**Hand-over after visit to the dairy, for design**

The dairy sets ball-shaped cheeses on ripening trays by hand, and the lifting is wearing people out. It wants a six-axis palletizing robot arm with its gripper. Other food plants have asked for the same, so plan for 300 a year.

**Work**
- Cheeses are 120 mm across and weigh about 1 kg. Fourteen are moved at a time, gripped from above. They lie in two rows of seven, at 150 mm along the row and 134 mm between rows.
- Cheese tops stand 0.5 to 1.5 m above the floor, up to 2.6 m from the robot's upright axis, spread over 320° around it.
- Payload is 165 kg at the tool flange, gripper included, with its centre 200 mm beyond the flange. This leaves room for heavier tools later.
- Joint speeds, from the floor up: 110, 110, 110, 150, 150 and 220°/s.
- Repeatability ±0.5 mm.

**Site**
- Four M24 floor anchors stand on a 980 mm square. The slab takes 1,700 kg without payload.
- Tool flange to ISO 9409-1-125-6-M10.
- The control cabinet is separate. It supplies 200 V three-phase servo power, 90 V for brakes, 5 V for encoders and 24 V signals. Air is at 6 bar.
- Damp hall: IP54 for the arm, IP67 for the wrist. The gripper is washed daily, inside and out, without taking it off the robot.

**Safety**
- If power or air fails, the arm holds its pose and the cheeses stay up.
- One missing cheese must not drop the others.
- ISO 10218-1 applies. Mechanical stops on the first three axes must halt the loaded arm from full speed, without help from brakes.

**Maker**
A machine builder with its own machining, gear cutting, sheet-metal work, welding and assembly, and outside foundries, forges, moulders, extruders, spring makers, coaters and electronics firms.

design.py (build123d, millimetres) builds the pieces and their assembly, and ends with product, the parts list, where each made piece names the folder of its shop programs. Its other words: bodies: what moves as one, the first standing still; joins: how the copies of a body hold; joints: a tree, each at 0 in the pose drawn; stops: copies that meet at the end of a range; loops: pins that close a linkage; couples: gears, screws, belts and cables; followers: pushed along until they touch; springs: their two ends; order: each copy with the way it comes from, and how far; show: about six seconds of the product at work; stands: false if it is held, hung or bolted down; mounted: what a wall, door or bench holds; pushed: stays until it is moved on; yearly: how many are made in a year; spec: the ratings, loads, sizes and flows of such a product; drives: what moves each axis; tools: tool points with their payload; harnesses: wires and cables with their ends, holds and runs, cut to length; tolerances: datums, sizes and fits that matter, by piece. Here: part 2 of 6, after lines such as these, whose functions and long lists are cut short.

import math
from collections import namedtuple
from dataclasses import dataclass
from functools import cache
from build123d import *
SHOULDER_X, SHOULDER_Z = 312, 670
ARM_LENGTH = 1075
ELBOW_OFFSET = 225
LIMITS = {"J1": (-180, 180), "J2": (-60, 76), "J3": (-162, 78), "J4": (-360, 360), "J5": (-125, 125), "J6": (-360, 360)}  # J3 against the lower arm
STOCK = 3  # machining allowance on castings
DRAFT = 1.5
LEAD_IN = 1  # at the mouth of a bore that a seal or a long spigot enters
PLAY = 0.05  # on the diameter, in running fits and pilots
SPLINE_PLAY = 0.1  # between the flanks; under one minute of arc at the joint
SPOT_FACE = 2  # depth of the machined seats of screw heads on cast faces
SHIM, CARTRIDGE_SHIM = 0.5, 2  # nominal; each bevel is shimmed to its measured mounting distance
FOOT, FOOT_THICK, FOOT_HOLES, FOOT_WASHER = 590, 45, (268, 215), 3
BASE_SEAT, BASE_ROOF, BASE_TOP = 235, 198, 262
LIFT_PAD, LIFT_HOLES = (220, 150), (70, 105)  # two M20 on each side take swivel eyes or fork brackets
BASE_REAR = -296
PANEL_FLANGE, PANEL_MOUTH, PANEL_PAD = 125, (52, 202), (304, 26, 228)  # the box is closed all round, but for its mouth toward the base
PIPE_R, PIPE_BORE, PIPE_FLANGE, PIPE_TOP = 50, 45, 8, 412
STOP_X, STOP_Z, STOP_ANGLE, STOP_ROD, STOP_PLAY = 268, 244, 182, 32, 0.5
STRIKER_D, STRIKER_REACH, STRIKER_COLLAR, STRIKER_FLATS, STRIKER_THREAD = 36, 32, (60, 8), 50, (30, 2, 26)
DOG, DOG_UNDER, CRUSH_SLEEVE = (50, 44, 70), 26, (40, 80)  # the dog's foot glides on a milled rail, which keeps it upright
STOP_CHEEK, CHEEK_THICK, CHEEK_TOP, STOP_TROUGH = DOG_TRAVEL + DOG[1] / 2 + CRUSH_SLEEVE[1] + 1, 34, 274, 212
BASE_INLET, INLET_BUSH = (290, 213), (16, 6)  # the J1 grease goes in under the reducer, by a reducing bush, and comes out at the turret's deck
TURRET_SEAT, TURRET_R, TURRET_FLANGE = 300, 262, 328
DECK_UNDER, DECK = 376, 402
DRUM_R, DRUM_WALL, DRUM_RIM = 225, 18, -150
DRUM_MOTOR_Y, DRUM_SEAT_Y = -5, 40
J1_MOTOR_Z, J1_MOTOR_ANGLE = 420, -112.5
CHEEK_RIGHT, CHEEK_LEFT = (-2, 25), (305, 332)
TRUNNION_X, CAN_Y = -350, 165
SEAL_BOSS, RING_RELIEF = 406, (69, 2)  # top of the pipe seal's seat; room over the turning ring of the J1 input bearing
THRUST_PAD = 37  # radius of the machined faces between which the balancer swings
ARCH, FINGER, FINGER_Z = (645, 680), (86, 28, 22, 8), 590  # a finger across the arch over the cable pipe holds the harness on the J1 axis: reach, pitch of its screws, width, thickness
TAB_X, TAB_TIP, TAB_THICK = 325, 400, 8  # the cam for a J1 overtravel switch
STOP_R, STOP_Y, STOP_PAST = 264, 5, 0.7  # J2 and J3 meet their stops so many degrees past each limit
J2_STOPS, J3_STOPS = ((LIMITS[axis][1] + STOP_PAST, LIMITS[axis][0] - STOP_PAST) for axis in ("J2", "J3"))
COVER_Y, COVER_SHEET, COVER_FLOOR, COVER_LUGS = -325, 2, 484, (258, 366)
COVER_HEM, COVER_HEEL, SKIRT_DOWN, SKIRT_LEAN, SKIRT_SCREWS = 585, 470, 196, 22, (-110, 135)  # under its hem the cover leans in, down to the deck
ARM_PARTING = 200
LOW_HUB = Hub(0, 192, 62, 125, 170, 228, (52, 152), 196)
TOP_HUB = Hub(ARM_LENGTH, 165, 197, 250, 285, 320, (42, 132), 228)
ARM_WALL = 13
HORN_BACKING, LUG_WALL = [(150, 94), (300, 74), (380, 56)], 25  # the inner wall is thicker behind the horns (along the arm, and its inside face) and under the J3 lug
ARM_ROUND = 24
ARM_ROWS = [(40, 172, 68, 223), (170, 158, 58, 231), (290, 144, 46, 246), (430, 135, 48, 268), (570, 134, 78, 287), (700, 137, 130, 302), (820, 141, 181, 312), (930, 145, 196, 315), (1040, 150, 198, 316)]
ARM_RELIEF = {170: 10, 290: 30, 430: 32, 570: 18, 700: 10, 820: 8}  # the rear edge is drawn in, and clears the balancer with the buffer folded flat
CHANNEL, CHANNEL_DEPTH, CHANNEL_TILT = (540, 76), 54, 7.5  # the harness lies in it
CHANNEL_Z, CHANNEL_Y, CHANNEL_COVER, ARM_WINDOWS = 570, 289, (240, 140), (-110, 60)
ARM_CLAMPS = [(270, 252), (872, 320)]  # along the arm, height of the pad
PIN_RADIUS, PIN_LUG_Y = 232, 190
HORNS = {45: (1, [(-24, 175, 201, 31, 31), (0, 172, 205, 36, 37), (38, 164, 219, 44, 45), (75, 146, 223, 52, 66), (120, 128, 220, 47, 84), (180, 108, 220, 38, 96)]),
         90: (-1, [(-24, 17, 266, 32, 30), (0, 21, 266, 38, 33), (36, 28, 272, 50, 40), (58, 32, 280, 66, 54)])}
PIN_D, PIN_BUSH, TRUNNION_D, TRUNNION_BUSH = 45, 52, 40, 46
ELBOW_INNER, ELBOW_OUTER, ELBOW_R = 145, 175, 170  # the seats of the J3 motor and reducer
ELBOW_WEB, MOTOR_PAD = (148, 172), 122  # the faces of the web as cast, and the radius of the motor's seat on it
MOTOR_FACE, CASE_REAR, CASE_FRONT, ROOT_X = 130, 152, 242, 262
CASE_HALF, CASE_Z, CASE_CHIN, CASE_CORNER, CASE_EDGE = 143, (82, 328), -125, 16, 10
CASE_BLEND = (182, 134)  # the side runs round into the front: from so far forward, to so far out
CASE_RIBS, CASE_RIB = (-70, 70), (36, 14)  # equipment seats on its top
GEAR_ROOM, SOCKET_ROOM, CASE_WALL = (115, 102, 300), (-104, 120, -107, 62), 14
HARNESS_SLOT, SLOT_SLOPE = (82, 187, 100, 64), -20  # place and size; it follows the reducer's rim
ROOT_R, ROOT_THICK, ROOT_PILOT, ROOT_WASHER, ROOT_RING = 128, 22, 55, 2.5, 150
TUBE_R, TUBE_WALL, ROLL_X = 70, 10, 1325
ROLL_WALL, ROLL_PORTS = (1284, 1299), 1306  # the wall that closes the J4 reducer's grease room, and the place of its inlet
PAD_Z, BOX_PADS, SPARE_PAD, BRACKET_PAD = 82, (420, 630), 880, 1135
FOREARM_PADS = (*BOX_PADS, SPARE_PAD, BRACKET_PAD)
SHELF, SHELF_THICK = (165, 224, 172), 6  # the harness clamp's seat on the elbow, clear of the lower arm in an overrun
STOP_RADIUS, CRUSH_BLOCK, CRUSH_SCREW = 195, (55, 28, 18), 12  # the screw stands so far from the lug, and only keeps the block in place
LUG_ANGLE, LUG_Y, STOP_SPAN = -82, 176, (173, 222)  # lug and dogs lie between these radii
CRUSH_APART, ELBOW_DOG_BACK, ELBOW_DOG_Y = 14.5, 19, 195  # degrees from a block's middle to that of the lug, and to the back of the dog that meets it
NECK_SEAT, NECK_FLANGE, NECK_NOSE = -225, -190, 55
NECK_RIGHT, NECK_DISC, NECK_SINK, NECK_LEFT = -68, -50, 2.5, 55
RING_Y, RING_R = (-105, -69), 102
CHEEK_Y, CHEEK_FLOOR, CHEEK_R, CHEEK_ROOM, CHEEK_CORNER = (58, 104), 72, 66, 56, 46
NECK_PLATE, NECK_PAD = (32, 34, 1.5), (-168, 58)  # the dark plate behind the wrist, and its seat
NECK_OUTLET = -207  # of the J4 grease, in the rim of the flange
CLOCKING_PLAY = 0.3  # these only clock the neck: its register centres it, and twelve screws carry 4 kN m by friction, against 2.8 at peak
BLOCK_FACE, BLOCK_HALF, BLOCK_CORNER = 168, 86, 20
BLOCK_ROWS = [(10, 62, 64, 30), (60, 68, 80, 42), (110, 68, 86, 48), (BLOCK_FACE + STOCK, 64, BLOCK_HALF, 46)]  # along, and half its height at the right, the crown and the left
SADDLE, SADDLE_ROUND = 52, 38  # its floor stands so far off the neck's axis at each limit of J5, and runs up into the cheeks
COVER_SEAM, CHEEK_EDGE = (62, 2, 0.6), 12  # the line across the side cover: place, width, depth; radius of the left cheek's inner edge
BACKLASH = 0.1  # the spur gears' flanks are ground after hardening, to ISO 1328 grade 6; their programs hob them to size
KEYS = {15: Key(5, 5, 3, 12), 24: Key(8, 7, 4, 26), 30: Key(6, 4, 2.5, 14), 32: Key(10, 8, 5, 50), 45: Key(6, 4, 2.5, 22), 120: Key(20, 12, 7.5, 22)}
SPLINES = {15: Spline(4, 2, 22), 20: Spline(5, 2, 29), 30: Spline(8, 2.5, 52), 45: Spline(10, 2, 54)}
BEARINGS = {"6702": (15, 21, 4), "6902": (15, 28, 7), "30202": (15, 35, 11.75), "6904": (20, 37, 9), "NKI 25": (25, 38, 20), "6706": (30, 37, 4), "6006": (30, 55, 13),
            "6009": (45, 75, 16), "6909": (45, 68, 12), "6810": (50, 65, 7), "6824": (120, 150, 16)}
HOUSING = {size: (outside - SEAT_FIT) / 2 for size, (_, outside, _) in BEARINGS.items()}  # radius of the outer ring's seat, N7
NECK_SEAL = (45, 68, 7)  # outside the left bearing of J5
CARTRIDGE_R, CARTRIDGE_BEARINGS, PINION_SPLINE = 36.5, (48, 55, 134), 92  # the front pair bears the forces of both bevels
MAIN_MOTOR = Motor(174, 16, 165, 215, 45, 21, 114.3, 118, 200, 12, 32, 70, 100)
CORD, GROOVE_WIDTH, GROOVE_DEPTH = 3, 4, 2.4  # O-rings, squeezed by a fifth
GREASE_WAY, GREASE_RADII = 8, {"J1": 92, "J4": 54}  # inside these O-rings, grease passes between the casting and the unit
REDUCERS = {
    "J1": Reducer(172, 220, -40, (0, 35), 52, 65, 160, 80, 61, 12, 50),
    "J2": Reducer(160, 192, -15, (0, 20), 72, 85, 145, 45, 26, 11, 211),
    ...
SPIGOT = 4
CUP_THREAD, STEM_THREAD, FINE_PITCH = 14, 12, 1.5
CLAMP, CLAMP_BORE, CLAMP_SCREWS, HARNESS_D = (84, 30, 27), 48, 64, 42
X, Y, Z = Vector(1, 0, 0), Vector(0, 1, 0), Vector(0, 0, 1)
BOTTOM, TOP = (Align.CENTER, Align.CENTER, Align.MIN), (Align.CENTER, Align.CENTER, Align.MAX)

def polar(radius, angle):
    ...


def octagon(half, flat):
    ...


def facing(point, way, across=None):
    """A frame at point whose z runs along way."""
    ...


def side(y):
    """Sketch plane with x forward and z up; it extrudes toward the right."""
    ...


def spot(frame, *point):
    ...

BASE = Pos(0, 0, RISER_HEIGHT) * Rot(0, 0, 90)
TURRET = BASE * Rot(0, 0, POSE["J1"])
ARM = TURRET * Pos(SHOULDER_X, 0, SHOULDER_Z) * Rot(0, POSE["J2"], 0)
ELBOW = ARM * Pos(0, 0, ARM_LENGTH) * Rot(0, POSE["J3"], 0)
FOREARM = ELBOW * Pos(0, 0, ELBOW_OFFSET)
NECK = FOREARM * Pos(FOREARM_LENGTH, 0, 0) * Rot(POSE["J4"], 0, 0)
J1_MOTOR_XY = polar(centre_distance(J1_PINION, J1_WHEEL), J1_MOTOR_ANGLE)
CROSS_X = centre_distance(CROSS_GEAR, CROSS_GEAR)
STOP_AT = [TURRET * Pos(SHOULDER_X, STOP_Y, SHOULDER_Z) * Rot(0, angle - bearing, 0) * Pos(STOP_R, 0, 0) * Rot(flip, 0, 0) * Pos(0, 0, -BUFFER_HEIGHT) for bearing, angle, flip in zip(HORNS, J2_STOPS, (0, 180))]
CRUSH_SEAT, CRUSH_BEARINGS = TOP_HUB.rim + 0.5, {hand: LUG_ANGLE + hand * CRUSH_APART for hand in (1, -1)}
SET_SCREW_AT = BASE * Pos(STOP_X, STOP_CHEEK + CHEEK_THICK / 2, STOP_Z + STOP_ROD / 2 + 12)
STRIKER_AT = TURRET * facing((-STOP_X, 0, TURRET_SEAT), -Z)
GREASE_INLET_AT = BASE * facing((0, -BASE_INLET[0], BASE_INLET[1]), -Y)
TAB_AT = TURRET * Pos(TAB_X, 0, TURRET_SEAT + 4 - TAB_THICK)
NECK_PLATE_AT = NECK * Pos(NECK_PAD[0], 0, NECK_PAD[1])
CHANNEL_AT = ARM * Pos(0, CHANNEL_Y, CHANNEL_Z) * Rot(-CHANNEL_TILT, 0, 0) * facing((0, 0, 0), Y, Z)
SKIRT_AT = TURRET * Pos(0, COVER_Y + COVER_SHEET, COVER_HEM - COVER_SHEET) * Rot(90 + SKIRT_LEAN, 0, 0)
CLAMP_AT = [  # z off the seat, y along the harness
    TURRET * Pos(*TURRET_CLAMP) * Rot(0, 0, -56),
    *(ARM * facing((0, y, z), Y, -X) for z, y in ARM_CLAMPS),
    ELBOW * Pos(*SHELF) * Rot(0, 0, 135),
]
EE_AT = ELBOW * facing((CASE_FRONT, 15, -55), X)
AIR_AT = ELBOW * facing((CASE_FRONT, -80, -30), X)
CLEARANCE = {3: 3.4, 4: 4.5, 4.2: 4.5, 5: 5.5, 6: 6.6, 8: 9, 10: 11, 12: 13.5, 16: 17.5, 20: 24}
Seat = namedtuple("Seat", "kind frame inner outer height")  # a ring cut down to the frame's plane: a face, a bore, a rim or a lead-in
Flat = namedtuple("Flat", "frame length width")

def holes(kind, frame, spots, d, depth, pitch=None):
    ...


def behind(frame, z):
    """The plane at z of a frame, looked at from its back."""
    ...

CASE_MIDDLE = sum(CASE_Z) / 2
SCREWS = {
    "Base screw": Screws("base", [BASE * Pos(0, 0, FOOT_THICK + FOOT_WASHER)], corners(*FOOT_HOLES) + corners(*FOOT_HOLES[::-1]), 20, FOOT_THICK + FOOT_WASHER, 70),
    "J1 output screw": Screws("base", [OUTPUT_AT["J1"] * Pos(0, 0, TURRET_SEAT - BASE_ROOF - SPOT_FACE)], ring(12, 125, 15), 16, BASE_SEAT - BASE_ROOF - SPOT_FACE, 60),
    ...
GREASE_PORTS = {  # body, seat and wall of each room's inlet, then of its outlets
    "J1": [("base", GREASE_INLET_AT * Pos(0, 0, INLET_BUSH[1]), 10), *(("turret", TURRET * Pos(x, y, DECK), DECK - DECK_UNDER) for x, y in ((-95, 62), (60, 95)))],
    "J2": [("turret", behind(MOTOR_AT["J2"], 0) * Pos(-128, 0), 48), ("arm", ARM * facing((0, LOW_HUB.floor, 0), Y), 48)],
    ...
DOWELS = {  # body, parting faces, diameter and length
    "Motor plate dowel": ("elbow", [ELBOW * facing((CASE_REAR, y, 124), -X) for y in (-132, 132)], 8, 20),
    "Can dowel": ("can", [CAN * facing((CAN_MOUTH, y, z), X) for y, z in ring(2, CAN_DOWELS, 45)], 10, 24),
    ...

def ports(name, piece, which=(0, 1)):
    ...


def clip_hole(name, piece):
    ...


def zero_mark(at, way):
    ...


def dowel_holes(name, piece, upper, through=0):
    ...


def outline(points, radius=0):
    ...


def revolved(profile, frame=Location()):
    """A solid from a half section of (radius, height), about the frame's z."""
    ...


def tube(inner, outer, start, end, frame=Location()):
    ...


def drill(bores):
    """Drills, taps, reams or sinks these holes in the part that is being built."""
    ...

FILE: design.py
def machine(seats):
    """Cuts these faces and bores into the casting that is being built."""
    for seat in seats:
        if isinstance(seat, Flat):
            with Locations(seat.frame):
                Box(seat.length, seat.width, 2 * STOCK + 2, align=BOTTOM, mode=Mode.SUBTRACT)
        elif seat.kind == "lead-in":
            add(revolved([(0, -seat.height), (seat.inner, -seat.height), (seat.outer, 0), (0, 0)], seat.frame), mode=Mode.SUBTRACT)
        else:
            add(tube(seat.inner, seat.outer, 0, seat.height, seat.frame), mode=Mode.SUBTRACT)


def face(point, way, inner, outer):
    return Seat("face", facing(point, way), inner, outer, STOCK + 1)


def bore(point, way, radius, height):
    """A bore that rises from point."""
    return Seat("bore", facing(point, way), max(radius - 20, 0), radius, height + STOCK + 1)


def register(point, way, inner, radius, height):
    """A shallow recess that centres a spigot."""
    return Seat("register", facing(point, way), inner, radius, height)


def lead_in(point, way, radius):
    """The chamfer at a bore's mouth."""
    return Seat("lead-in", facing(point, way), radius, radius + LEAD_IN, LEAD_IN)


def flank_angle(module, teeth, radius, backlash):
    """Half the angle that an involute tooth takes up at that radius."""
    pitch = module * teeth / 2
    involute = lambda r: (lambda a: math.tan(a) - a)(math.acos(min(pitch * math.cos(math.radians(20)) / r, 1)))
    return math.degrees((math.pi * module / 2 - backlash) / 2 / pitch + involute(pitch) - involute(radius))


def tip_radius(gear):
    return gear.module * (gear.teeth + 2) / 2


def hob(gear):
    """Cuts the tooth gaps into the blank that is being built."""
    pitch = gear.module * gear.teeth / 2
    root, top = pitch - 1.25 * gear.module, tip_radius(gear) + 0.3
    foot = max(root + 0.3 * gear.module, pitch * math.cos(math.radians(20)))
    edge = lambda r, hand: polar(r, hand * (180 / gear.teeth - flank_angle(gear.module, gear.teeth, max(r, foot), BACKLASH)))
    floor = [(root, hand * 0.75 * edge(root, 1)[1]) for hand in (-1, 1)]
    with BuildSketch() as gap:
        with BuildLine():
            for hand in (-1, 1):
                ThreePointArc(edge(foot, hand), edge((foot + top) / 2, hand), edge(top, hand))
            Polyline(edge(foot, -1), *floor, edge(foot, 1))
            Line(edge(top, -1), edge(top, 1))
        make_face()
    gaps = [Pos(0, 0, gear.start - 0.5) * Rot(0, 0, (k + 0.5) * 360 / gear.teeth) * gap.face() for k in range(gear.teeth)]
    extrude(gaps, amount=gear.end - gear.start + 1, dir=Z, mode=Mode.SUBTRACT)


def keyway_top(d):
    return d / 2 + KEYS[d].height - KEYS[d].sunk + 0.2


def keyway(d, start, end):
    """Cuts a hub's keyway, toward +x."""
    with Locations((keyway_top(d) / 2, 0, start)):
        Box(keyway_top(d), KEYS[d].width, end - start, align=BOTTOM, mode=Mode.SUBTRACT)


@cache
def key_solid(d):
    key = KEYS[d]
    with BuildPart() as solid:
        with BuildSketch(Plane.YZ.offset(d / 2 - key.sunk)):
            SlotOverall(key.length, key.width, rotation=90)
        extrude(amount=key.height)
    return solid.part


def flutes(d, end, way=1):
    """Cuts the four splines into the end of a shaft that points that way along z."""
    spline = SPLINES[d]
    with BuildPart(mode=Mode.PRIVATE) as flute:
        with BuildSketch(Plane.YZ.offset(d / 2 - spline.depth)):
            with Locations((0, end + way * (spline.width - spline.length) / 2)):
                SlotOverall(spline.length + spline.width, spline.width, rotation=90)
        extrude(amount=spline.depth + 1)
    add([Rot(0, 0, 90 * k) * flute.part for k in range(4)], mode=Mode.SUBTRACT)


def splined_bore(d, start, end, tight=0):
    """Cuts a hub's bore, and leaves four tongues in it."""
    spline = SPLINES[d]
    with BuildSketch(Plane.XY.offset(start), mode=Mode.PRIVATE) as opening:
        Circle((d - tight) / 2)
        with PolarLocations(d / 2 + 0.2, 4):
            Rectangle(2 * spline.depth, spline.width - SPLINE_PLAY, mode=Mode.SUBTRACT)
    extrude(Plane.XY.offset(start) * opening.sketch_local, amount=end - start, dir=Z, mode=Mode.SUBTRACT)


Leg = namedtuple("Leg", "plane length start end turn")


@dataclass
class Folded:
    """Sheet with parallel bends. corners: (x, z, y from, y to) along one skin; the metal lies to the left of it."""
    thick: float
    corners: list

    def legs(self):
        points = [Vector(x, 0, z) for x, z, *_ in self.corners]
        ways = [(b - a).normalized() for a, b in zip(points, points[1:])]
        turns = [0, *(math.degrees(math.atan2(-a.cross(b).Y, a.dot(b))) for a, b in zip(ways, ways[1:])), 0]
        setback = [self.thick * (2 if turn > 0 else 1) * math.tan(math.radians(abs(turn)) / 2) for turn in turns]
        return [Leg(Plane(points[k] + way * setback[k], x_dir=way, z_dir=way.cross(Y)), (points[k + 1] - points[k]).length - setback[k] - setback[k + 1], self.corners[k][2:], self.corners[k + 1][2:], turns[k + 1])
                for k, way in enumerate(ways)]


def fold(sheet):
    """Adds the legs and the bends, of one thickness inside radius, to the part that is being built."""
    for leg in sheet.legs():
        flat = outline([(0, leg.start[0]), (leg.length, leg.end[0]), (leg.length, leg.end[1]), (0, leg.start[1])])
        extrude(leg.plane * flat, amount=sheet.thick, dir=leg.plane.z_dir)
        if abs(leg.turn) > 0.01:
            edge = Face(Wire.make_polygon([leg.plane.from_local_coords((leg.length, y, z)) for y, z in ((leg.end[0], 0), (leg.end[1], 0), (leg.end[1], sheet.thick), (leg.end[0], sheet.thick))]))
            centre = leg.plane.from_local_coords((leg.length, 0, sheet.thick * (2 if leg.turn > 0 else -1)))
            revolve(edge, Axis(centre, -Y if leg.turn > 0 else Y), abs(leg.turn))


HOLES, SEATS, PROFILES, SHEETS = {}, {}, {}, {}  # by piece: drilled holes, machined seats, turned half sections, folded sheets
S = SCREWS


# ================================================================ castings
RAIL_Z = STOP_Z - DOG_UNDER - 0.3


@cache
def base_body():
    with BuildPart() as body:
        with BuildSketch(Plane.XY.offset(-STOCK)):
            add(outline(octagon(291, 155), 36))
        extrude(amount=BASE_TOP + STOCK, taper=2)
        add(revolved([(0, -STOCK), (400, -STOCK), (400, 168), (246, 228), (240, 236), (238, BASE_TOP - 4), (234, BASE_TOP), (222, BASE_TOP), (220, 228), (168, 228), (165, BASE_SEAT + STOCK), (0, BASE_SEAT + STOCK)]), mode=Mode.INTERSECT)
        with BuildSketch(Plane.XY.offset(-STOCK)):
            RectangleRounded(FOOT + 4, FOOT + 4, 30)
        extrude(amount=FOOT_THICK + STOCK, taper=2)
        with Locations((BASE_REAR + 15, 0, PANEL_PAD[1])):  # pad for the connector panel
            Box(30, PANEL_PAD[0], PANEL_PAD[2] - PANEL_PAD[1], align=BOTTOM)
        with BuildSketch(Plane.XY.offset(BASE_TOP)):  # flutes in the four slanted faces
            with PolarLocations(324, 4, 45):
                RectangleRounded(44, 70, 16)
        extrude(amount=FOOT_THICK + 15 - BASE_TOP, taper=1, mode=Mode.SUBTRACT)
        with BuildSketch(Plane.XY.offset(-STOCK)):  # lifting pads
            RectangleRounded(LIFT_PAD[0], FOOT + 4, 8)
        extrude(amount=LIFT_PAD[1] + STOCK, taper=2)
        with BuildSketch(Plane.XY.offset(LIFT_PAD[1] - 5)):  # boss of the grease inlet
            with Locations((0, 35 - BASE_INLET[0])):
                RectangleRounded(40, 72, 8)
        extrude(amount=82, taper=1)
        with BuildSketch(Plane.XY.offset(STOP_TROUGH)):  # trough and rail of the J1 stop
            with Locations((STOP_X + 13, 0)):
                Rectangle(80, 2 * STOP_CHEEK + 20)
        extrude(amount=30, taper=-2, mode=Mode.SUBTRACT)
        with BuildSketch(Plane.XY.offset(STOP_TROUGH - 10)):
            with Locations((STOP_X - 3, 0)):
                RectangleRounded(30, 150, 6)
        extrude(amount=RAIL_Z + STOCK - STOP_TROUGH + 10, taper=2)
        near, far = STOP_CHEEK - 4, STOP_CHEEK + CHEEK_THICK + 4
        for hand in (-1, 1):  # its cheeks, each with a web to the rim
            for points, top in (([(STOP_X - 24, near), (STOP_X + 30, near), (STOP_X + 30, far), (STOP_X - 24, far)], CHEEK_TOP), ([(166, near + 1), (STOP_X, near + 1), (STOP_X, far - 1), (122, far - 1)], BASE_TOP - 6)):
                extrude(Plane.XY.offset(-STOCK) * outline([(x, hand * y) for x, y in points], 8), amount=top + STOCK, taper=1)
    return body.part


@cache
def base_room():
    with BuildPart() as room:
        with BuildSketch(Plane.XY.offset(-10)):
            add(outline(octagon(268, 130), 30))
        extrude(amount=BASE_TOP, taper=2)
        add(revolved([(0, -10), (380, -10), (380, 145), (225, BASE_ROOF), (0, BASE_ROOF)]), mode=Mode.INTERSECT)
        add(tube(0, PIPE_R, 150, 290))
        with BuildSketch(Plane.YZ.offset(BASE_REAR - 20)):  # the harness leaves here
            with Locations((0, 120)):
                RectangleRounded(170, 124, 20)
        extrude(amount=110)
    return room.part


SEATS["Base"] = [face((0, 0, BASE_SEAT), Z, 40, 175), register((0, 0, BASE_SEAT - SPIGOT - PIPE_FLANGE), Z, 40, REDUCERS["J1"].spigot, SPIGOT + PIPE_FLANGE), Flat(facing((0, 0, 0), -Z), 620, 620),
                 Flat(Pos(STOP_X, 0, RAIL_Z), DOG[0], 170)]
HOLES["Base"] = (S["Base screw"].clear(BASE, below=FOOT_WASHER) + S["J1 output screw"].clear(BASE) + S["J1 output screw"].sunk(BASE, SPOT_FACE) + S["Panel screw"].tapped(BASE) + clip_hole("Base clip", BASE) + dowel_holes("Base dowel", BASE, 1, FOOT_THICK + 1)
                 + [hole for way in (Y, -Y) for hole in holes("tap", facing(way * (FOOT / 2 - 1) + Z * LIFT_HOLES[1], way), [(-LIFT_HOLES[0], 0), (LIFT_HOLES[0], 0)], 20, 38)]
                 + [holes("drill", facing(Vector(STOP_X, 0, STOP_Z) + way * (STOP_CHEEK + CHEEK_THICK + 1), way), [(0, 0)], STOP_ROD + 0.2, CHEEK_THICK + 3)[0] for way in (Y, -Y)]
                 + holes("tap", BASE.inverse() * SET_SCREW_AT * Pos(0, 0, 2), [(0, 0)], 8, 17) + S["Bond screw"].tapped(BASE, [0, 1]) + zero_mark((0, 238.7, 250), Y) + holes("tap", BASE.inverse() * GREASE_INLET_AT, [(0, 0)], INLET_BUSH[0], 14, FINE_PITCH)
                 + holes("drill", BASE.inverse() * GREASE_INLET_AT, [(0, 0)], INLET_BUSH[0] - FINE_PITCH, BASE_INLET[0] - GREASE_RADII["J1"]) + holes("drill", Pos(0, -GREASE_RADII["J1"], BASE_SEAT), [(0, 0)], GREASE_WAY, BASE_SEAT - BASE_INLET[1]))


def make_base():
    with BuildPart() as base:
        add(base_body())
        add(base_room(), mode=Mode.SUBTRACT)
        machine(SEATS["Base"])
        drill(HOLES["Base"])
    return base.part


DRUM = facing((SHOULDER_X, 0, SHOULDER_Z), Y)
TRUNNION_AXIS = facing((TRUNNION_X, 0, SHOULDER_Z), Y)


@cache
def turret_body():
    with BuildPart() as body:
        add(revolved([(0, TURRET_SEAT - STOCK), (TURRET_R, TURRET_SEAT - STOCK), (TURRET_R, TURRET_FLANGE - 6), (TURRET_R - 6, TURRET_FLANGE), (240, TURRET_FLANGE), (240, DECK_UNDER - 6), (248, DECK_UNDER), (248, DECK - 6), (242, DECK), (0, DECK)]))
        with BuildSketch(Plane.XY.offset(DECK_UNDER)):  # deck
            add(outline([(-285, CHEEK_RIGHT[0]), (330, -60), (395, -10), (395, 90), (290, 215), (70, CHEEK_LEFT[1]), (-285, CHEEK_LEFT[1])], 14))
        extrude(amount=DECK - DECK_UNDER)
        with BuildSketch(Plane.XY.offset(TURRET_SEAT + 4)):  # lugs of the switch tab and of the J1 striker
            add(outline([(230, -75), (362, -26), (362, 26), (230, 75)], 12))
            add(outline([(-230, -85), (-STOP_X - 36, -34), (-STOP_X - 36, 34), (-230, 85)], 12))
        extrude(amount=TURRET_FLANGE - TURRET_SEAT - 4)
        add(tube(0, STRIKER_COLLAR[0] / 2 + 2, TURRET_SEAT - STOCK, TURRET_SEAT + 6, Pos(-STOP_X, 0)))
        add(revolved([(0, DECK - 1), (78, DECK - 1), (73, SEAL_BOSS), (0, SEAL_BOSS)]))
        with BuildSketch(side(DRUM_SEAT_Y - 2)):  # pedestal of the drum
            add(outline([(112, DECK - 10), (225, 345), (330, 385), (455, 500), (112, 590)], 8))
        extrude(amount=DRUM_SEAT_Y - 4 - DRUM_RIM, taper=1)
        add(revolved([(0, DRUM_RIM), (DRUM_R - 8, DRUM_RIM), (DRUM_R - 4, DRUM_RIM + 4), (DRUM_R, DRUM_SEAT_Y - 8), (DRUM_R - 7, DRUM_SEAT_Y - 1), (197, DRUM_SEAT_Y - 1), (195, DRUM_SEAT_Y + STOCK), (0, DRUM_SEAT_Y + STOCK)], DRUM))
        with BuildSketch(side(CHEEK_RIGHT[1] - 3)):  # web from the drum to the right trunnion
            add(outline([(140, DECK - 10), (140, 742), (20, 742), (-360, 718), (-385, 630), (-300, 540), (-280, DECK - 10)], 20))
        extrude(amount=CHEEK_RIGHT[1] - CHEEK_RIGHT[0] - 5)
        with BuildSketch(side(CHEEK_LEFT[1] - 2)):  # left cheek
            add(outline([(55, DECK - 10), (55, 500), (-335, 720), (-385, 630), (-318, 560), (-280, DECK - 10)], 16))
        extrude(amount=CHEEK_LEFT[1] - CHEEK_LEFT[0] - 4)
        with BuildSketch(side(CHEEK_LEFT[1] - 2)):  # its sunk panel
            add(outline([(10, 420), (10, 485), (-270, 640), (-250, 420)], 14))
        extrude(amount=6, mode=Mode.SUBTRACT)
        with Locations((-268, CAN_Y, DECK - 10)):  # tie between the cheeks
            Box(22, 300, 60, align=BOTTOM)
        with BuildSketch(side(CHEEK_LEFT[1] - 9)):  # the raised plate in it
            with Locations((-150, 480)):
                RectangleRounded(110, 70, 8)
        extrude(amount=-5, taper=10)
        add(tube(0, 56, CHEEK_RIGHT[0] - STOCK, CHEEK_RIGHT[1] - 2, TRUNNION_AXIS))
        add(tube(0, 56, CHEEK_LEFT[0] + 2, CHEEK_LEFT[1] + STOCK, TRUNNION_AXIS))
        for y in (CHEEK_RIGHT[1], CHEEK_LEFT[0]):
            add(tube(0, THRUST_PAD, y - STOCK, y + STOCK, TRUNNION_AXIS))
        for seat in STOP_AT:  # lugs under the buffers
            with BuildSketch(Plane(TURRET.inverse() * seat * Pos(0, 33, 0) * Rot(90, 0, 0))):
                add(outline([(-52, 16), (-36, 0), (36, 0), (36, -28), (-100, -108)]))
            extrude(amount=65)
        with BuildSketch(Plane.XY.offset(DECK - 10)):  # pad of the J1 motor
            with Locations(J1_MOTOR_XY):
                RectangleRounded(MAIN_MOTOR.square - 6, MAIN_MOTOR.square - 6, 12, rotation=J1_MOTOR_ANGLE)
        extrude(amount=J1_MOTOR_Z + STOCK - DECK + 10)
        with Locations(TURRET.inverse() * CLAMP_AT[0]):
            Box(CLAMP[0] + 6, CLAMP[1] + 6, 20, align=TOP)
        with Locations((-182, -130, DECK - 10)):  # post for the cover
            Box(12, 80, 125, align=BOTTOM)
        skirt = [tuple(spot(TURRET.inverse() * SKIRT_AT, 0, -down, 0))[1:] for down in (SKIRT_DOWN + 12, SKIRT_DOWN - 18)]
        for x in SKIRT_SCREWS:  # ribs that carry its skirt
            extrude(Plane.YZ.offset(x) * outline([(-140, skirt[0][1]), *skirt, (skirt[1][0] + 6, DECK + 21), (-140, DECK + 21)]), amount=9, both=True)
    return body.part


@cache
def turret_room():
    j1, j2 = REDUCERS["J1"], REDUCERS["J2"]
    with BuildPart() as room:
        add(revolved([(0, 280), (j1.r - STOCK, 280), (j1.r - STOCK, 344), (132, 344), (130, DECK_UNDER), (59, DECK_UNDER), (59, 420), (0, 420)]))
        add(tube(0, 38, 330, 440, Pos(*J1_MOTOR_XY)))
        with Locations(Pos(0, 0, TURRET_FLANGE)):  # windows over the screw ends
            with PolarLocations(222, 16, 11.25):
                Box(62, 44, 38, align=BOTTOM)
        add(revolved([(0, DRUM_RIM - 10), (DRUM_R - DRUM_WALL - 3, DRUM_RIM - 10), (DRUM_R - DRUM_WALL - 6, DRUM_MOTOR_Y - 12), (196, DRUM_MOTOR_Y - STOCK), (54, DRUM_MOTOR_Y - STOCK),
                      (54, DRUM_SEAT_Y + j2.rear - 1), (j2.r - STOCK, DRUM_SEAT_Y + j2.rear - 1), (j2.r - STOCK, 50), (0, 50)], DRUM))
        with BuildSketch(side(DRUM_SEAT_Y - 30)):  # pocket in the pedestal
            add(outline([(133, DECK + 7), (288, DECK + 7), (305, 430), (214, 449), (133, 509)], 6))
        extrude(amount=DRUM_SEAT_Y - DRUM_RIM, taper=-1)
        with BuildSketch(side(40)):  # arch over the cable pipe
            add(outline([(-85, DECK), (85, DECK), (70, ARCH[0]), (0, ARCH[1]), (-70, ARCH[0])]))
        extrude(amount=60)
    return room.part


@cache
def turret_casting():
    with BuildPart() as casting:
        add(turret_body())
        add(turret_room(), mode=Mode.SUBTRACT)
        for x in COVER_LUGS:  # in the drum's mouth, between the ways to its screws
            with BuildSketch(Plane.YZ.offset(x)):
                add(outline([(DRUM_RIM - 40, COVER_FLOOR), (DRUM_RIM + 2, COVER_FLOOR), (DRUM_RIM + 2, 460), (DRUM_RIM + 40, 460), (DRUM_RIM + 12, COVER_FLOOR + 16), (DRUM_RIM - 40, COVER_FLOOR + 16)]))
            extrude(amount=9, both=True)
    return casting.part


SEATS["Turret"] = [
    face((0, 0, TURRET_SEAT), -Z, 160, TURRET_R + 4), face((-STOP_X, 0, TURRET_SEAT), -Z, 0, STRIKER_COLLAR[0] / 2 + 4), bore((0, 0, 344), -Z, REDUCERS["J1"].r, 44),
    register((0, 0, DECK_UNDER + 16), -Z, 50, BEARINGS["6824"][1] / 2, 17), register((0, 0, DECK_UNDER + 16 + RING_RELIEF[1]), -Z, 45, RING_RELIEF[0], RING_RELIEF[1] + 1), bore((0, 0, SEAL_BOSS + 1), -Z, 62.5, 10),
    face((*J1_MOTOR_XY, J1_MOTOR_Z), Z, 30, 116), register((*J1_MOTOR_XY, J1_MOTOR_Z - 5), Z, 30, MAIN_MOTOR.pilot / 2, 6),
    face((SHOULDER_X, DRUM_SEAT_Y, SHOULDER_Z), Y, 150, 199), bore((SHOULDER_X, DRUM_SEAT_Y - 16, SHOULDER_Z), Y, REDUCERS["J2"].r, 16), face((TRUNNION_X, CHEEK_LEFT[1], SHOULDER_Z), Y, 0, 60),
    face((SHOULDER_X, DRUM_MOTOR_Y, SHOULDER_Z), -Y, 45, 140), bore((SHOULDER_X, DRUM_MOTOR_Y + 6, SHOULDER_Z), -Y, MAIN_MOTOR.pilot / 2, 6), face((TRUNNION_X, CHEEK_RIGHT[0], SHOULDER_Z), -Y, 0, 57),
]
TURRET_TOOLING = holes("drill", Pos(0, 0, DECK), [(-225, 270), (-20, 280), (330, 120), (-225, 150)], 11, 27)
THRUST_FACES = [face((TRUNNION_X, y, SHOULDER_Z), way, 0, THRUST_PAD + 1) for y, way in ((CHEEK_RIGHT[1], Y), (CHEEK_LEFT[0], -Y))]
CHEEK_TAPS = holes("tap", facing((32, CHEEK_LEFT[1] - 2, 0), Y), [(0, -480), (0, -425)], 12, 28)  # for the user's equipment
WEB_TOOLING = holes("drill", facing((0, CHEEK_RIGHT[1] - 3, 0), Y, -X), [(-30, 705), (170, 690)], 11, 23)

HOLES["Turret"] = (S["J1 case screw"].tapped(TURRET, through=TURRET_FLANGE - TURRET_SEAT) + S["J2 case screw"].clear(TURRET) + S["J2 case screw"].sunk(TURRET, STOCK + 1) + S["J1 motor screw"].tapped(TURRET) + S["J2 motor screw"].tapped(TURRET, through=DRUM_SEAT_Y - 16 - DRUM_MOTOR_Y + 1)
                   + S["Trunnion screw"].tapped(TURRET) + S["Buffer screw"].tapped(TURRET) + holes("tap", TURRET.inverse() * STRIKER_AT, [(0, 0)], STRIKER_THREAD[0], TURRET_FLANGE - TURRET_SEAT + 4, STRIKER_THREAD[1]) + holes("drill", behind(TURRET.inverse() * TAB_AT, TAB_THICK), [(0, 0)], CLEARANCE[16], S["Tab screw"].grip + 1) + CHEEK_TAPS + S["Clamp screw"].tapped(TURRET, [0])
                   + S["Shoulder cover screw"].tapped(TURRET) + S["Shoulder cover rear screw"].tapped(TURRET, through=13) + S["Skirt screw"].tapped(TURRET) + ports("J1", TURRET, [1, 2]) + S["Finger screw"].tapped(TURRET) + ports("J2", TURRET, [0]) + clip_hole("Turret clip", TURRET) + TURRET_TOOLING + WEB_TOOLING
                   + zero_mark((0, TURRET_R, TURRET_SEAT + 10), Y) + zero_mark((SHOULDER_X + DRUM_R, DRUM_SEAT_Y - 16, SHOULDER_Z), X)
                   + holes("ream", TRUNNION_AXIS * Pos(0, 0, CHEEK_LEFT[1]), [(0, 0)], TRUNNION_D, 29) + holes("ream", behind(TRUNNION_AXIS, CHEEK_RIGHT[0]), [(0, 0)], TRUNNION_D, 29))


def make_turret():
    with BuildPart() as turret:
        add(turret_casting())
        machine(SEATS["Turret"] + THRUST_FACES)
        drill(HOLES["Turret"])
    return turret.part


def arm_section(z, half, inner, outer, wall=0):
    """A box with draft toward both faces; the corners of its outer face are round, the others bevelled. The core parts in its own middle."""
    ridge, lean = (inner + outer) / 2 if wall else max(ARM_PARTING, inner + 16), math.tan(math.radians(DRAFT))
    rounds = [min(ARM_ROUND - wall / 2, depth - 2) for depth in (ridge - inner, outer - ridge)]
    half, inner, outer = half - 1.1 * wall, inner + wall, outer - wall
    front = [(half - lean * (ridge - inner), inner), (half, ridge), (half - lean * (outer - ridge), outer)]
    with BuildSketch() as section:
        add(outline(front + [(ARM_RELIEF.get(z, 0) - x, y) for x, y in front[::-1]]))
        for y, radius in zip((inner, outer), rounds):
            corners = section.vertices().filter_by(lambda v: abs(v.Y - y) < 0.01)
            chamfer(corners, 0.6 * radius) if wall or y == inner else fillet(corners, radius)
    return Pos(0, 0, z) * section.face()


def hub_axis(hub):
    return facing((0, 0, hub.z), Y)


def channel(wall):
    with BuildPart() as trough:
        with BuildSketch(Plane(ARM.inverse() * CHANNEL_AT * Pos(0, 0, -CHANNEL_DEPTH - wall))):
            SlotOverall(CHANNEL[0] + 2 * wall - 30, CHANNEL[1] + 2 * wall - 18)
        extrude(amount=CHANNEL_DEPTH + wall + 10, taper=-10)
    return trough.part


def horn(bearing):
    hand, sections = HORNS[bearing]
    with BuildPart() as lug:
        for y, x, z, wide, high in sections:
            with BuildSketch(side(y)):
                with Locations((x, z)):
                    Ellipse(wide, high)
        loft()
        with BuildSketch(Plane(Rot(0, -bearing, 0) * facing((STOP_R, 0, 0), X))):  # the struck face
            add(outline([(-40, 0), (36, 0), (46, -hand * 40), (-40, -hand * 40)]))
        extrude(amount=60, both=True, mode=Mode.SUBTRACT)
    return lug.part


def block_end(bearing, hand):
    """The inner and outer corner, about J3, of the cast face at that end of a crush block."""
    return [tuple(Vector(radius, hand * CRUSH_BLOCK[0] / 2).rotate(Axis.Z, bearing))[:2] for radius in STOP_SPAN]


@cache
def arm_body():
    with BuildPart() as body:
        loft([arm_section(*row) for row in ARM_ROWS])
        for hub, unit in ((LOW_HUB, REDUCERS["J2"]), (TOP_HUB, REDUCERS["J3"])):
            lean = math.tan(math.radians(DRAFT))
            add(revolved([(0, hub.rim), (hub.r - lean * (ARM_PARTING - hub.rim), hub.rim), (hub.r, ARM_PARTING), (hub.r - lean * (hub.face - 12 - ARM_PARTING), hub.face - 12), (hub.r - 8, hub.face - 4), (hub.r - 16, hub.face), (0, hub.face)], hub_axis(hub)))
        with BuildSketch(side(PIN_LUG_Y)):  # lug for the balancer's pin
            add(outline([(-150, -85), (-PIN_RADIUS - 25, -46), (-PIN_RADIUS - 52, 0), (-PIN_RADIUS - 25, 46), (-150, 85)], 22))
        extrude(amount=PIN_LUG_Y - LOW_HUB.face - STOCK)
        add([horn(bearing) for bearing in HORNS])
        for z, y in ARM_CLAMPS:
            with BuildSketch(side(y)):
                with Locations((0, z)):
                    RectangleRounded(CLAMP[0] + 8, CLAMP[1] + 8, 8)
            extrude(amount=18, taper=-8)
        with BuildSketch(Plane(ARM.inverse() * CHANNEL_AT)):  # bosses under the cover
            with Locations(*S["Channel cover screw"].spots):
                Circle(11)
        extrude(amount=-12, taper=-10)
        add(channel(0), mode=Mode.SUBTRACT)
        for z, half, _, outer in (ARM_ROWS[3], ARM_ROWS[5]):  # equipment bosses on the rear edge
            add(revolved([(0, ARM_PARTING), (19, ARM_PARTING), (15, outer - 4), (0, outer - 4)], facing((8 - half + ARM_RELIEF.get(z, 0), 0, z), Y)))
        for hub, unit in ((LOW_HUB, REDUCERS["J2"]), (TOP_HUB, REDUCERS["J3"])):
            add(revolved([(0, hub.rim - 90), (hub.relief + 4, hub.rim - 90), (hub.relief, hub.rim + 0.5), (unit.r + 6, hub.rim + 0.5), (unit.r + 3, hub.seat - STOCK), (0, hub.seat - STOCK)], hub_axis(hub)), mode=Mode.SUBTRACT)
            with BuildSketch(Plane(hub_axis(hub) * Pos(0, 0, hub.floor + SPOT_FACE))) as pockets:
                Circle(hub.pocket[1] - 3)
                Circle(hub.pocket[0], mode=Mode.SUBTRACT)
                with PolarLocations(hub.r / 2, 3, 30):
                    Rectangle(hub.r, 26, mode=Mode.SUBTRACT)
                fillet(pockets.vertices(), 16)
            extrude(amount=hub.face - hub.floor + 14, taper=-3, mode=Mode.SUBTRACT)
            add(revolved([(0, hub.floor), (hub.pocket[0] - 24, hub.floor), (hub.pocket[0] - 14, hub.face + 6), (0, hub.face + 6)], hub_axis(hub)), mode=Mode.SUBTRACT)
        with BuildSketch(side(CRUSH_SEAT)):  # lug of the J3 stop
            with Locations((0, ARM_LENGTH)):
                add(outline(block_end(CRUSH_BEARINGS[1], -1) + block_end(CRUSH_BEARINGS[-1], 1)[::-1], 4))
        extrude(amount=CRUSH_SEAT - LUG_Y, taper=DRAFT)
    return body.part


@cache
def arm_room():
    with BuildPart() as room:
        loft([arm_section(*row, ARM_WALL) for row in ARM_ROWS[1:-1]])
        for hub in (LOW_HUB, TOP_HUB):
            add(tube(0, hub.r + 2, 0, 400, hub_axis(hub)), mode=Mode.SUBTRACT)
        add(tube(0, TOP_HUB.relief + ARM_WALL, 0, TOP_HUB.rim + LUG_WALL, hub_axis(TOP_HUB)), mode=Mode.SUBTRACT)
        with BuildSketch(Plane.YZ):
            add(outline([(0, HORN_BACKING[0][0]), *((y, z) for z, y in HORN_BACKING), (0, HORN_BACKING[-1][0])]))
        extrude(amount=LOW_HUB.r, both=True, mode=Mode.SUBTRACT)
        add(channel(ARM_WALL - 3), mode=Mode.SUBTRACT)
        with BuildSketch(side(330)):  # the core's sand comes out here
            with Locations(*[(0, CHANNEL_Z + along) for along in ARM_WINDOWS]):
                SlotOverall(110, 48, rotation=90)
        extrude(amount=140)
    return room.part


SEATS["Lower arm"] = [seat for hub, unit in ((LOW_HUB, REDUCERS["J2"]), (TOP_HUB, REDUCERS["J3"])) for seat in (face((0, hub.seat, hub.z), -Y, 18, unit.collar + 3), register((0, hub.seat + SPIGOT + 1, hub.z), -Y, 18, unit.spigot, SPIGOT + 1))]
SEATS["Lower arm"] += [Flat(facing((-PIN_RADIUS + 8, LOW_HUB.face, 0), Y), 160, 180)]
ARM_OUTLETS = ports("J2", ARM, [1]) + ports("J3", ARM, [1])
HOLES["Lower arm"] = (S["J2 output screw"].clear(ARM) + S["J3 output screw"].clear(ARM) + S["Eye pin screw"].tapped(ARM) + S["Clamp screw"].tapped(ARM, [1, 2]) + S["Channel cover screw"].tapped(ARM) + S["Crush block screw"].tapped(ARM) + ARM_OUTLETS
                      + S["J2 output screw"].sunk(ARM, SPOT_FACE) + S["J3 output screw"].sunk(ARM, SPOT_FACE) + zero_mark((LOW_HUB.r - 3.3, LOW_HUB.rim + 12, 0), X) + zero_mark((-TOP_HUB.r, TOP_HUB.rim + 10, ARM_LENGTH), -X)
                      + holes("ream", facing((-PIN_RADIUS, LOW_HUB.face, 0), Y), [(0, 0)], PIN_D, LOW_HUB.face - PIN_LUG_Y + 2))


def make_lower_arm():
    with BuildPart() as arm:
        add(arm_body())
        add(arm_room(), mode=Mode.SUBTRACT)
        machine(SEATS["Lower arm"])
        drill(HOLES["Lower arm"])
    return arm.part


CASE_AXIS = facing((0, 0, ELBOW_OFFSET), X)
CASE_BACK = CASE_REAR + STOCK  # as cast, round the seat of the motor plate
SHELF_PAD = (SHELF[0], SHELF[2] - 36, 62, 36)
DOG_BEARINGS = {hand: bearing + angle for (hand, bearing), angle in zip(CRUSH_BEARINGS.items(), J3_STOPS)}  # of each block on the elbow, as it meets its dog
ELBOW_DOGS = [block_end(bearing, hand) + [polar(radius, bearing + hand * ELBOW_DOG_BACK) for radius in STOP_SPAN[::-1]] for hand, bearing in DOG_BEARINGS.items()]
DOG_MIDDLES = [tuple(sum(values) / len(dog) for values in zip(*dog)) for dog in ELBOW_DOGS]


@cache
def elbow_body():
    inner, outer = ELBOW_WEB
    with BuildPart() as body:
        with BuildSketch(Plane.YZ.offset(CASE_BACK)) as section:  # gear case and chin
            add(outline([(-CASE_HALF, CASE_Z[1]), (-CASE_HALF, CASE_Z[0] - 12), (-122, 20), (-122, CASE_CHIN), (outer + 12, CASE_CHIN), (outer + 12, CASE_Z[1])]))
            fillet(section.vertices().filter_by(lambda v: v.X > outer), outer + 12 - inner)
            fillet(section.vertices().filter_by(lambda v: v.X < 0), CASE_CORNER)
        extrude(amount=CASE_FRONT - CASE_BACK, taper=DRAFT)
        fillet(body.edges().group_by(Axis.X)[-1], CASE_EDGE)
        with BuildSketch(side(inner)) as web:
            Circle(ELBOW_R + 2)
            add(outline([(30, -ELBOW_R + 1), (CASE_BACK + 8, CASE_CHIN + 1), (CASE_BACK + 8, CASE_Z[1] - 1), (125, CASE_Z[1] - 1), (-30, 222), (-90, 120)], 6))
            fillet(web.vertices().filter_by(lambda v: v.X < -70 and 120 < v.Y < 160), 50)
        extrude(amount=inner - outer - 1, taper=3)
        with BuildSketch(Plane.XY.offset(-200), mode=Mode.PRIVATE) as plan:  # the side, and its blend into the front
            add(outline([(-200, -200), (CASE_FRONT + 1, -200), (CASE_FRONT + 1, CASE_BLEND[1]), (CASE_BLEND[0], outer), (-200, outer)]))
            fillet(plan.vertices().filter_by(lambda v: v.X > 0 and v.Y > 0), 36)
        extrude(Plane.XY.offset(-200) * plan.sketch_local, amount=600, dir=Z, mode=Mode.INTERSECT)
        with BuildSketch(Plane.YZ.offset(CASE_BACK)):  # seat of the motor plate
            with Locations((0, CASE_MIDDLE)):
                RectangleRounded(2 * CASE_HALF, CASE_Z[1] - CASE_Z[0], CASE_CORNER)
        extrude(amount=-2 * STOCK, taper=DRAFT)
        with BuildSketch(Plane.YZ.offset(CASE_BACK)):
            with Locations(*[(y, CASE_Z[1] - 2) for y in CASE_RIBS]):
                RectangleRounded(CASE_RIB[0], 2 * CASE_RIB[1], 8)
        extrude(amount=CASE_FRONT - CASE_BACK - 18, taper=DRAFT)
        add(revolved([(0, 180), (98, 180), (ROOT_R + 2, CASE_FRONT - 12), (ROOT_R, ROOT_X + STOCK), (ROOT_PILOT + 4, ROOT_X + STOCK), (ROOT_PILOT + STOCK, ROOT_X + 6 + STOCK), (0, ROOT_X + 6 + STOCK)], CASE_AXIS))
        add(revolved([(0, ELBOW_INNER - STOCK), (MOTOR_PAD - 3, ELBOW_INNER - STOCK), (MOTOR_PAD, inner), (ELBOW_R - 2, inner + 2), (ELBOW_R - 3, ELBOW_OUTER + STOCK), (0, ELBOW_OUTER + STOCK)], facing((0, 0, 0), Y)))
        with BuildSketch(side(ELBOW_OUTER + STOCK)):  # pad of the harness shelf
            with Locations(SHELF_PAD[:2]):
                RectangleRounded(*SHELF_PAD[2:], 8)
        extrude(amount=ELBOW_OUTER + STOCK - inner, taper=-6)
        struck = CRUSH_SEAT - CRUSH_BLOCK[2]
        with BuildSketch(side(struck)) as dogs:  # of the J3 stop
            for dog in ELBOW_DOGS:
                add(outline(dog, 4))
        extrude(amount=struck - inner, taper=-DRAFT)
        extrude(dogs.sketch, amount=struck - ELBOW_DOG_Y - STOCK, taper=DRAFT)
        with BuildSketch(side(ELBOW_OUTER + STOCK)):  # the harness passes here
            with Locations(HARNESS_SLOT[:2]):
                SlotOverall(*HARNESS_SLOT[2:], rotation=SLOT_SLOPE)
        extrude(amount=ELBOW_OUTER + STOCK - inner + 2, taper=3, mode=Mode.SUBTRACT)
        add(revolved([(0, 135), (53, 135), (52, inner), (53, 166), (REDUCERS["J3"].r - STOCK - 1, 166), (REDUCERS["J3"].r - STOCK, 180), (0, 180)], facing((0, 0, 0), Y)), mode=Mode.SUBTRACT)
    return body.part


@cache
def elbow_room():
    (half, floor, roof), (right, left, low, high) = GEAR_ROOM, SOCKET_ROOM
    with BuildPart() as room:
        with BuildSketch(Plane.YZ.offset(CASE_REAR - 10)):
            add(outline([(-half, floor), (half, floor), (half, roof), (-half, roof)], 16))  # gear room
            add(outline([(right, low), (left, low), (left, high), (right, high)], 16))  # room behind the sockets
        extrude(amount=CASE_FRONT - CASE_WALL - CASE_REAR + 10, taper=DRAFT)
        fillet(room.edges().group_by(Axis.X)[-1], 5)
        add(revolved([(0, 220), (48, 220), (46, 234), (34, 234), (33, 290), (0, 290)], CASE_AXIS))
    return room.part


ELBOW_DEEP = [face((0, ELBOW_INNER, 0), -Y, 0, MOTOR_PAD + 1), Flat(facing((CASE_REAR, 0, CASE_MIDDLE), -X), 2 * CASE_HALF + 2, CASE_Z[1] - CASE_Z[0] + 2)]  # a long face mill takes these two
SEATS["Elbow housing"] = [face((0, ELBOW_OUTER, 0), Y, 120, ELBOW_R), bore((0, 166, 0), Y, REDUCERS["J3"].r, 9), bore((0, ELBOW_INNER - STOCK - 1, 0), Y, MAIN_MOTOR.pilot / 2, 22),
                          *(face((x, ELBOW_DOG_Y, z), Y, 0, 36) for x, z in DOG_MIDDLES), Flat(facing((SHELF_PAD[0], ELBOW_OUTER, SHELF_PAD[1]), Y), SHELF_PAD[2] + 4, SHELF_PAD[3] + 9),
                          face((ROOT_X + 6, 0, ELBOW_OFFSET), X, 28, 62), Seat("rim", facing((ROOT_X, 0, ELBOW_OFFSET), X), ROOT_PILOT - PLAY / 2, ROOT_R + 4, 7), bore((240, 0, ELBOW_OFFSET), X, HOUSING["6009"], 28)]
RIB_TAPS = holes("tap", Pos(CASE_BACK + 25, 0, CASE_Z[1] + CASE_RIB[1] - 2), [(0, y) for y in CASE_RIBS], 8, 14)
WEB_TAPS = [hole for hole in S["J3 case screw"].tapped(ELBOW, through=ELBOW_OUTER - ELBOW_WEB[0]) if hole.at.X < 100]  # right through, clear of the gear case
HOLES["Elbow housing"] = (WEB_TAPS + [hole for hole in S["J3 case screw"].tapped(ELBOW) if hole.at.X >= 100] + S["J3 motor screw"].tapped(ELBOW, through=21) + S["Shelf screw"].tapped(ELBOW) + ports("J3", ELBOW, [0])
                          + clip_hole("Elbow clip", ELBOW) + clip_hole("Motor clip", ELBOW) + zero_mark((-ELBOW_R - 1.3, ELBOW_OUTER - 13, 0), -X)
                          + RIB_TAPS + S["Motor plate screw"].tapped(ELBOW) + S["Forearm screw"].tapped(ELBOW) + S["EE socket screw"].tapped(ELBOW, through=CASE_WALL) + dowel_holes("Motor plate dowel", ELBOW, 0) + ports("gear case", ELBOW)
                          + holes("drill", ELBOW.inverse() * EE_AT, [(0, 0)], 24, 16) + holes("tap", ELBOW.inverse() * AIR_AT, [(0, 0)], 16, 18, 1.5))


def make_elbow_housing():
    with BuildPart() as elbow:
        add(elbow_body())
        add(elbow_room(), mode=Mode.SUBTRACT)
        machine(ELBOW_DEEP + SEATS["Elbow housing"])
        add(tube((ROOT_RING + CORD - GROOVE_WIDTH) / 2, (ROOT_RING + CORD + GROOVE_WIDTH) / 2, ROOT_X - GROOVE_DEPTH, ROOT_X + 1, CASE_AXIS), mode=Mode.SUBTRACT)
        drill(HOLES["Elbow housing"])
    return elbow.part


ALONG_X = facing((0, 0, 0), X)


@cache
def forearm_body():
    flange, front = ROOT_X + ROOT_THICK + STOCK, REDUCERS["J4"].flange_r
    with BuildPart() as body:
        with BuildSketch(Plane.XY):
            with BuildLine():
                Polyline((flange, 98), (flange, ROOT_R), (ROOT_X - STOCK, ROOT_R), (ROOT_X - STOCK, 0), (ROLL_X + STOCK, 0), (ROLL_X + STOCK, front + STOCK), (1298, front + STOCK), (1292, front - 4))
                RadiusArc((1292, front - 4), (1238, TUBE_R + 2), 90)
                Polyline((1238, TUBE_R + 2), (1222, TUBE_R + 2), (1217, TUBE_R + 7), (1205, TUBE_R + 7), (1198, TUBE_R), (368, TUBE_R), (362, TUBE_R + 5), (350, TUBE_R + 5), (346, TUBE_R + 2), (330, TUBE_R + 2))
                RadiusArc((330, TUBE_R + 2), (flange, 98), 60)
            make_face()
        revolve(axis=Axis.X)
        with BuildSketch(Plane.XY.offset(PAD_Z)):  # equipment pads
            with Locations(*[(x, 0) for x in FOREARM_PADS]):
                SlotOverall(60, 24, rotation=90)
        extrude(amount=-22, taper=-8)
    return body.part


@cache
def forearm_room():
    inside = TUBE_R - TUBE_WALL
    return revolved([(0, ROOT_X - 10), (ROOT_PILOT - STOCK, ROOT_X - 10), (ROOT_PILOT - STOCK, 276), (inside + 8, 290), (inside, 330), (inside + 1, 342), (inside + 5, 352), (inside + 5, 359), (inside, 366),  # the core follows both beads
                     (inside, 1200), (inside + 7, 1208), (inside + 7, 1214), (inside + 1, 1222), (inside + 1, 1240), (70, ROLL_WALL[0] - 10), (62, ROLL_WALL[0] - 1), (33, ROLL_WALL[0]),
                     (33, ROLL_WALL[1]), (72, ROLL_WALL[1] + 1), (78, ROLL_WALL[1] + 4), (80, 1313), (86, 1313), (86, ROLL_X + 10), (0, ROLL_X + 10)], ALONG_X)


SEATS["Forearm"] = [face((ROOT_X, 0, 0), -X, 45, ROOT_R + 4), bore((ROOT_X + 16, 0, 0), -X, ROOT_PILOT, 16),
                    face((ROLL_X, 0, 0), X, 80, 126), bore((1313, 0, 0), X, REDUCERS["J4"].r, 12), Seat("rim", facing((1290, 0, 0), X), REDUCERS["J4"].flange_r, 126, 40),
                    lead_in((ROOT_X, 0, 0), -X, ROOT_PILOT), lead_in((ROLL_X, 0, 0), X, REDUCERS["J4"].r), register((ROLL_WALL[1] - 8, 0, 0), X, 15, 37.5, 9)]
FLANGE_BACK = face((ROOT_X + ROOT_THICK, 0, 0), X, 99.5, ROOT_R + 2)  # under the washers
HOLES["Forearm"] = (S["Forearm screw"].clear(FOREARM, below=ROOT_WASHER) + S["J4 case screw"].tapped(FOREARM) + S["Box screw"].tapped(FOREARM) + S["Bracket screw"].tapped(FOREARM) + holes("tap", Pos(SPARE_PAD, 0, PAD_Z), S["Box screw"].spots, 6, 12)
                    + ports("J4", FOREARM, [0]) + zero_mark((ROLL_X - 8, 0, REDUCERS["J4"].flange_r), Z))


def make_forearm():
    with BuildPart() as forearm:
        add(forearm_body())
        add(forearm_room(), mode=Mode.SUBTRACT)
        machine([*SEATS["Forearm"], FLANGE_BACK])
        drill(HOLES["Forearm"])
    return forearm.part


ALONG_Y = facing((0, 0, 0), Y)
NECK_ROWS = [(-196, 128, 128, 62), (-172, 108, 106, 46), (-130, 102, 96, 32), (-70, 100, 95, 24), (0, 100, 95, 22)]  # along, wide, high, corner
NECK_BEARING = NECK_LEFT - NECK_SEAL[2] - BEARINGS["6909"][2]


def drafted_box(wide, high, corner):
    """A rounded rectangle whose sides lean in from the parting through its middle."""
    less = high / 2 * math.tan(math.radians(DRAFT))
    with BuildSketch() as sketch:
        add(outline([(wide / 2, 0), (wide / 2 - less, high / 2), (less - wide / 2, high / 2), (-wide / 2, 0), (less - wide / 2, -high / 2), (wide / 2 - less, -high / 2)]))
        fillet(sketch.vertices().filter_by(lambda v: abs(v.Y) > 1), corner)
    return sketch.sketch


@cache
def neck_body():
    with BuildPart() as body:
        for x, wide, high, corner in NECK_ROWS:
            with BuildSketch(Plane.YZ.offset(x)):
                add(drafted_box(wide, high, corner))
        loft()
        flange = REDUCERS["J4"].collar
        add(revolved([(0, NECK_SEAT - STOCK), (flange, NECK_SEAT - STOCK), (flange, NECK_FLANGE + 1), (62, NECK_FLANGE + STOCK + 1), (0, NECK_FLANGE + STOCK + 1)], ALONG_X))
        with BuildSketch(Plane(NECK.inverse() * NECK_PLATE_AT)):
            RectangleRounded(NECK_PLATE[0] + 4, NECK_PLATE[1] + 4, 4)
        extrude(amount=-14, taper=-8)
        disc = REDUCERS["J5"].collar
        add(revolved([(0, NECK_RIGHT - STOCK), (disc, NECK_RIGHT - STOCK), (disc, NECK_DISC + 0.5), (61, NECK_DISC + 2.5), (NECK_NOSE, NECK_DISC + 10), (NECK_NOSE, NECK_LEFT - 8), (NECK_NOSE - 8, NECK_LEFT + STOCK), (0, NECK_LEFT + STOCK)], ALONG_Y))
    return body.part


@cache
def neck_room():
    with BuildPart() as room:
        add(revolved([(0, NECK_SEAT - 10), (CARTRIDGE_R - STOCK, NECK_SEAT - 10), (CARTRIDGE_R - STOCK, -166), (38.5, -160), (38.5, -10), (0, -10)], ALONG_X))
        add(revolved([(0, NECK_RIGHT - 10), (33, NECK_RIGHT - 10), (33, -46), (42, -42), (42, NECK_BEARING - 9), (30, NECK_BEARING - 4), (30, NECK_LEFT + 10), (0, NECK_LEFT + 10)], ALONG_Y))
    return room.part


SEATS["Wrist neck"] = [face((NECK_SEAT, 0, 0), -X, 28, 93), register((NECK_SEAT + 10 + CARTRIDGE_SHIM, 0, 0), -X, 24, REDUCERS["J4"].spigot, 10 + CARTRIDGE_SHIM), bore((-160, 0, 0), -X, CARTRIDGE_R, 55),
                       face((0, NECK_RIGHT, 0), -Y, 28, 86), bore((0, -42, 0), -Y, REDUCERS["J5"].spigot, 26),
                       face((0, NECK_LEFT, 0), Y, 25, 56), bore((0, NECK_BEARING, 0), Y, HOUSING["6909"], NECK_LEFT - NECK_BEARING), lead_in((0, NECK_LEFT, 0), Y, HOUSING["6909"])]
NECK_BACK = face((NECK_FLANGE, 0, 0), X, 69.5, REDUCERS["J4"].collar + 2)  # under the screws' heads
NECK_MARKS = zero_mark((NECK_SEAT + 10, 0, REDUCERS["J4"].collar), Z) + zero_mark((0, NECK_RIGHT + 8, REDUCERS["J5"].collar), Z)
NECK_WAYS = (ports("J4", NECK, [1]) + holes("drill", NECK.inverse() * GREASE_PORTS["J4"][1][1], [(0, 0)], GREASE_WAY, REDUCERS["J4"].collar - GREASE_RADII["J4"] + 2)
             + holes("drill", facing((NECK_SEAT, -GREASE_RADII["J4"], 0), -X), [(0, 0)], GREASE_WAY, NECK_OUTLET - NECK_SEAT))
NECK_DOWEL_HOLES = [hole._replace(kind="drill", d=DOWELS["Neck dowel"][2] + CLOCKING_PLAY) for hole in dowel_holes("Neck dowel", NECK, 1, NECK_FLANGE - NECK_SEAT + 1)]  # in one set-up with the register
HOLES["Wrist neck"] = S["J4 output screw"].clear(NECK) + S["J5 output screw"].clear(NECK) + S["J5 output screw"].sunk(NECK, NECK_SINK) + S["Neck plate screw"].tapped(NECK) + NECK_MARKS + NECK_WAYS + NECK_DOWEL_HOLES


def make_wrist_neck():
    with BuildPart() as neck:
        add(neck_body())
        add(neck_room(), mode=Mode.SUBTRACT)
        machine([*SEATS["Wrist neck"], NECK_BACK])
        drill(HOLES["Wrist neck"])
    return neck.part


def barrel(right, crown, left, sides=(RING_Y[0] + 2, CHEEK_Y[1] - 8), corner=BLOCK_CORNER):
    """A section across the tool's axis: flat sides, and a crowned top and bottom."""
    with BuildSketch() as sketch:
        with BuildLine():
            for hand in (-1, 1):
                ThreePointArc((sides[0], hand * right), (-8, hand * crown), (sides[1], hand * left))
            for y, half in zip(sides, (right, left)):
                Line((y, -half), (y, half))
        make_face()
        fillet(sketch.vertices(), corner)
    return sketch.sketch


@cache
def cheek_outline():
    with BuildSketch() as sketch:
        with Locations((CROSS_X / 2, 0)):
            add(drafted_box(CROSS_X + 2 * CHEEK_R + 1, 2 * CHEEK_R, CHEEK_CORNER))
    return sketch.sketch


@cache
def pitch_body():
    with BuildPart() as body:
        for x, *halves in BLOCK_ROWS:
            with BuildSketch(Plane.YZ.offset(x)):
                add(barrel(*halves))
        loft()
        for hand in (-1, 1):  # the saddle, in which the neck swings
            with BuildSketch(Plane(Rot(0, hand * (180 - LIMITS["J5"][1]), 0) * facing((-60, 0, 0), X))):
                add(outline([(RING_Y[1], hand * SADDLE), (CHEEK_Y[0], hand * SADDLE), (CHEEK_Y[0], -hand * 200), (RING_Y[1], -hand * 200)], SADDLE_ROUND))
            extrude(amount=320, mode=Mode.SUBTRACT)
        disc, nose = REDUCERS["J5"].collar + 3, NECK_NOSE + 3
        add(revolved([(0, RING_Y[1]), (disc, RING_Y[1]), (disc, -44), (disc - 6, -38), (nose + 6, -36), (nose, -30), (nose, CHEEK_Y[0]), (0, CHEEK_Y[0])], ALONG_Y), mode=Mode.SUBTRACT)
        with BuildPart(mode=Mode.PRIVATE) as right:  # ring of the J5 reducer
            add(tube(0, RING_R, RING_Y[0] - STOCK, RING_Y[1], ALONG_Y))
            fillet(right.edges().group_by(Axis.Y)[-1], 7)
        with BuildPart(mode=Mode.PRIVATE) as left:  # cheek of the cross gears
            extrude(side(CHEEK_Y[1] + STOCK) * cheek_outline(), amount=CHEEK_Y[1] + STOCK - CHEEK_Y[0], dir=-Y)
            fillet(left.edges().group_by(Axis.Y)[0], CHEEK_EDGE)
        add([right.part, left.part])
    return body.part


J6_BORE = 1 - REDUCERS["J6"].rear


@cache
def pitch_room():
    with BuildPart() as room:
        with BuildSketch(side(26)):
            add(outline([(98, -22), (128, -66), (143, -66), (143, 66), (128, 66), (98, 22)], 6))
        extrude(amount=116)
        extrude(Plane.YZ.offset(90) * barrel(50, 70, 60, (-90, 26), 10), amount=60, dir=X, mode=Mode.INTERSECT)
        add(revolved([(0, 135), (54, 135), (54, BLOCK_FACE - J6_BORE), (REDUCERS["J6"].r - STOCK, BLOCK_FACE - J6_BORE), (REDUCERS["J6"].r - STOCK, BLOCK_FACE + 10), (0, BLOCK_FACE + 10)], ALONG_X))
        add(revolved([(0, -26), (25, -26), (25, 36), (19.5, 40), (19.5, 90), (0, 90)], facing((CROSS_X, 0, 0), Y)))
        add(tube(0, 19.5, 50, 90, ALONG_Y))
        add(tube(0, REDUCERS["J5"].r - STOCK, RING_Y[0] - 10, RING_Y[1] + 5, ALONG_Y))
        with BuildSketch(side(CHEEK_Y[1] + 10)):
            with Locations((CROSS_X / 2, 0)):
                SlotCenterToCenter(CROSS_X, 2 * CHEEK_ROOM)
        extrude(amount=CHEEK_Y[1] + 10 - CHEEK_FLOOR - STOCK)
    return room.part
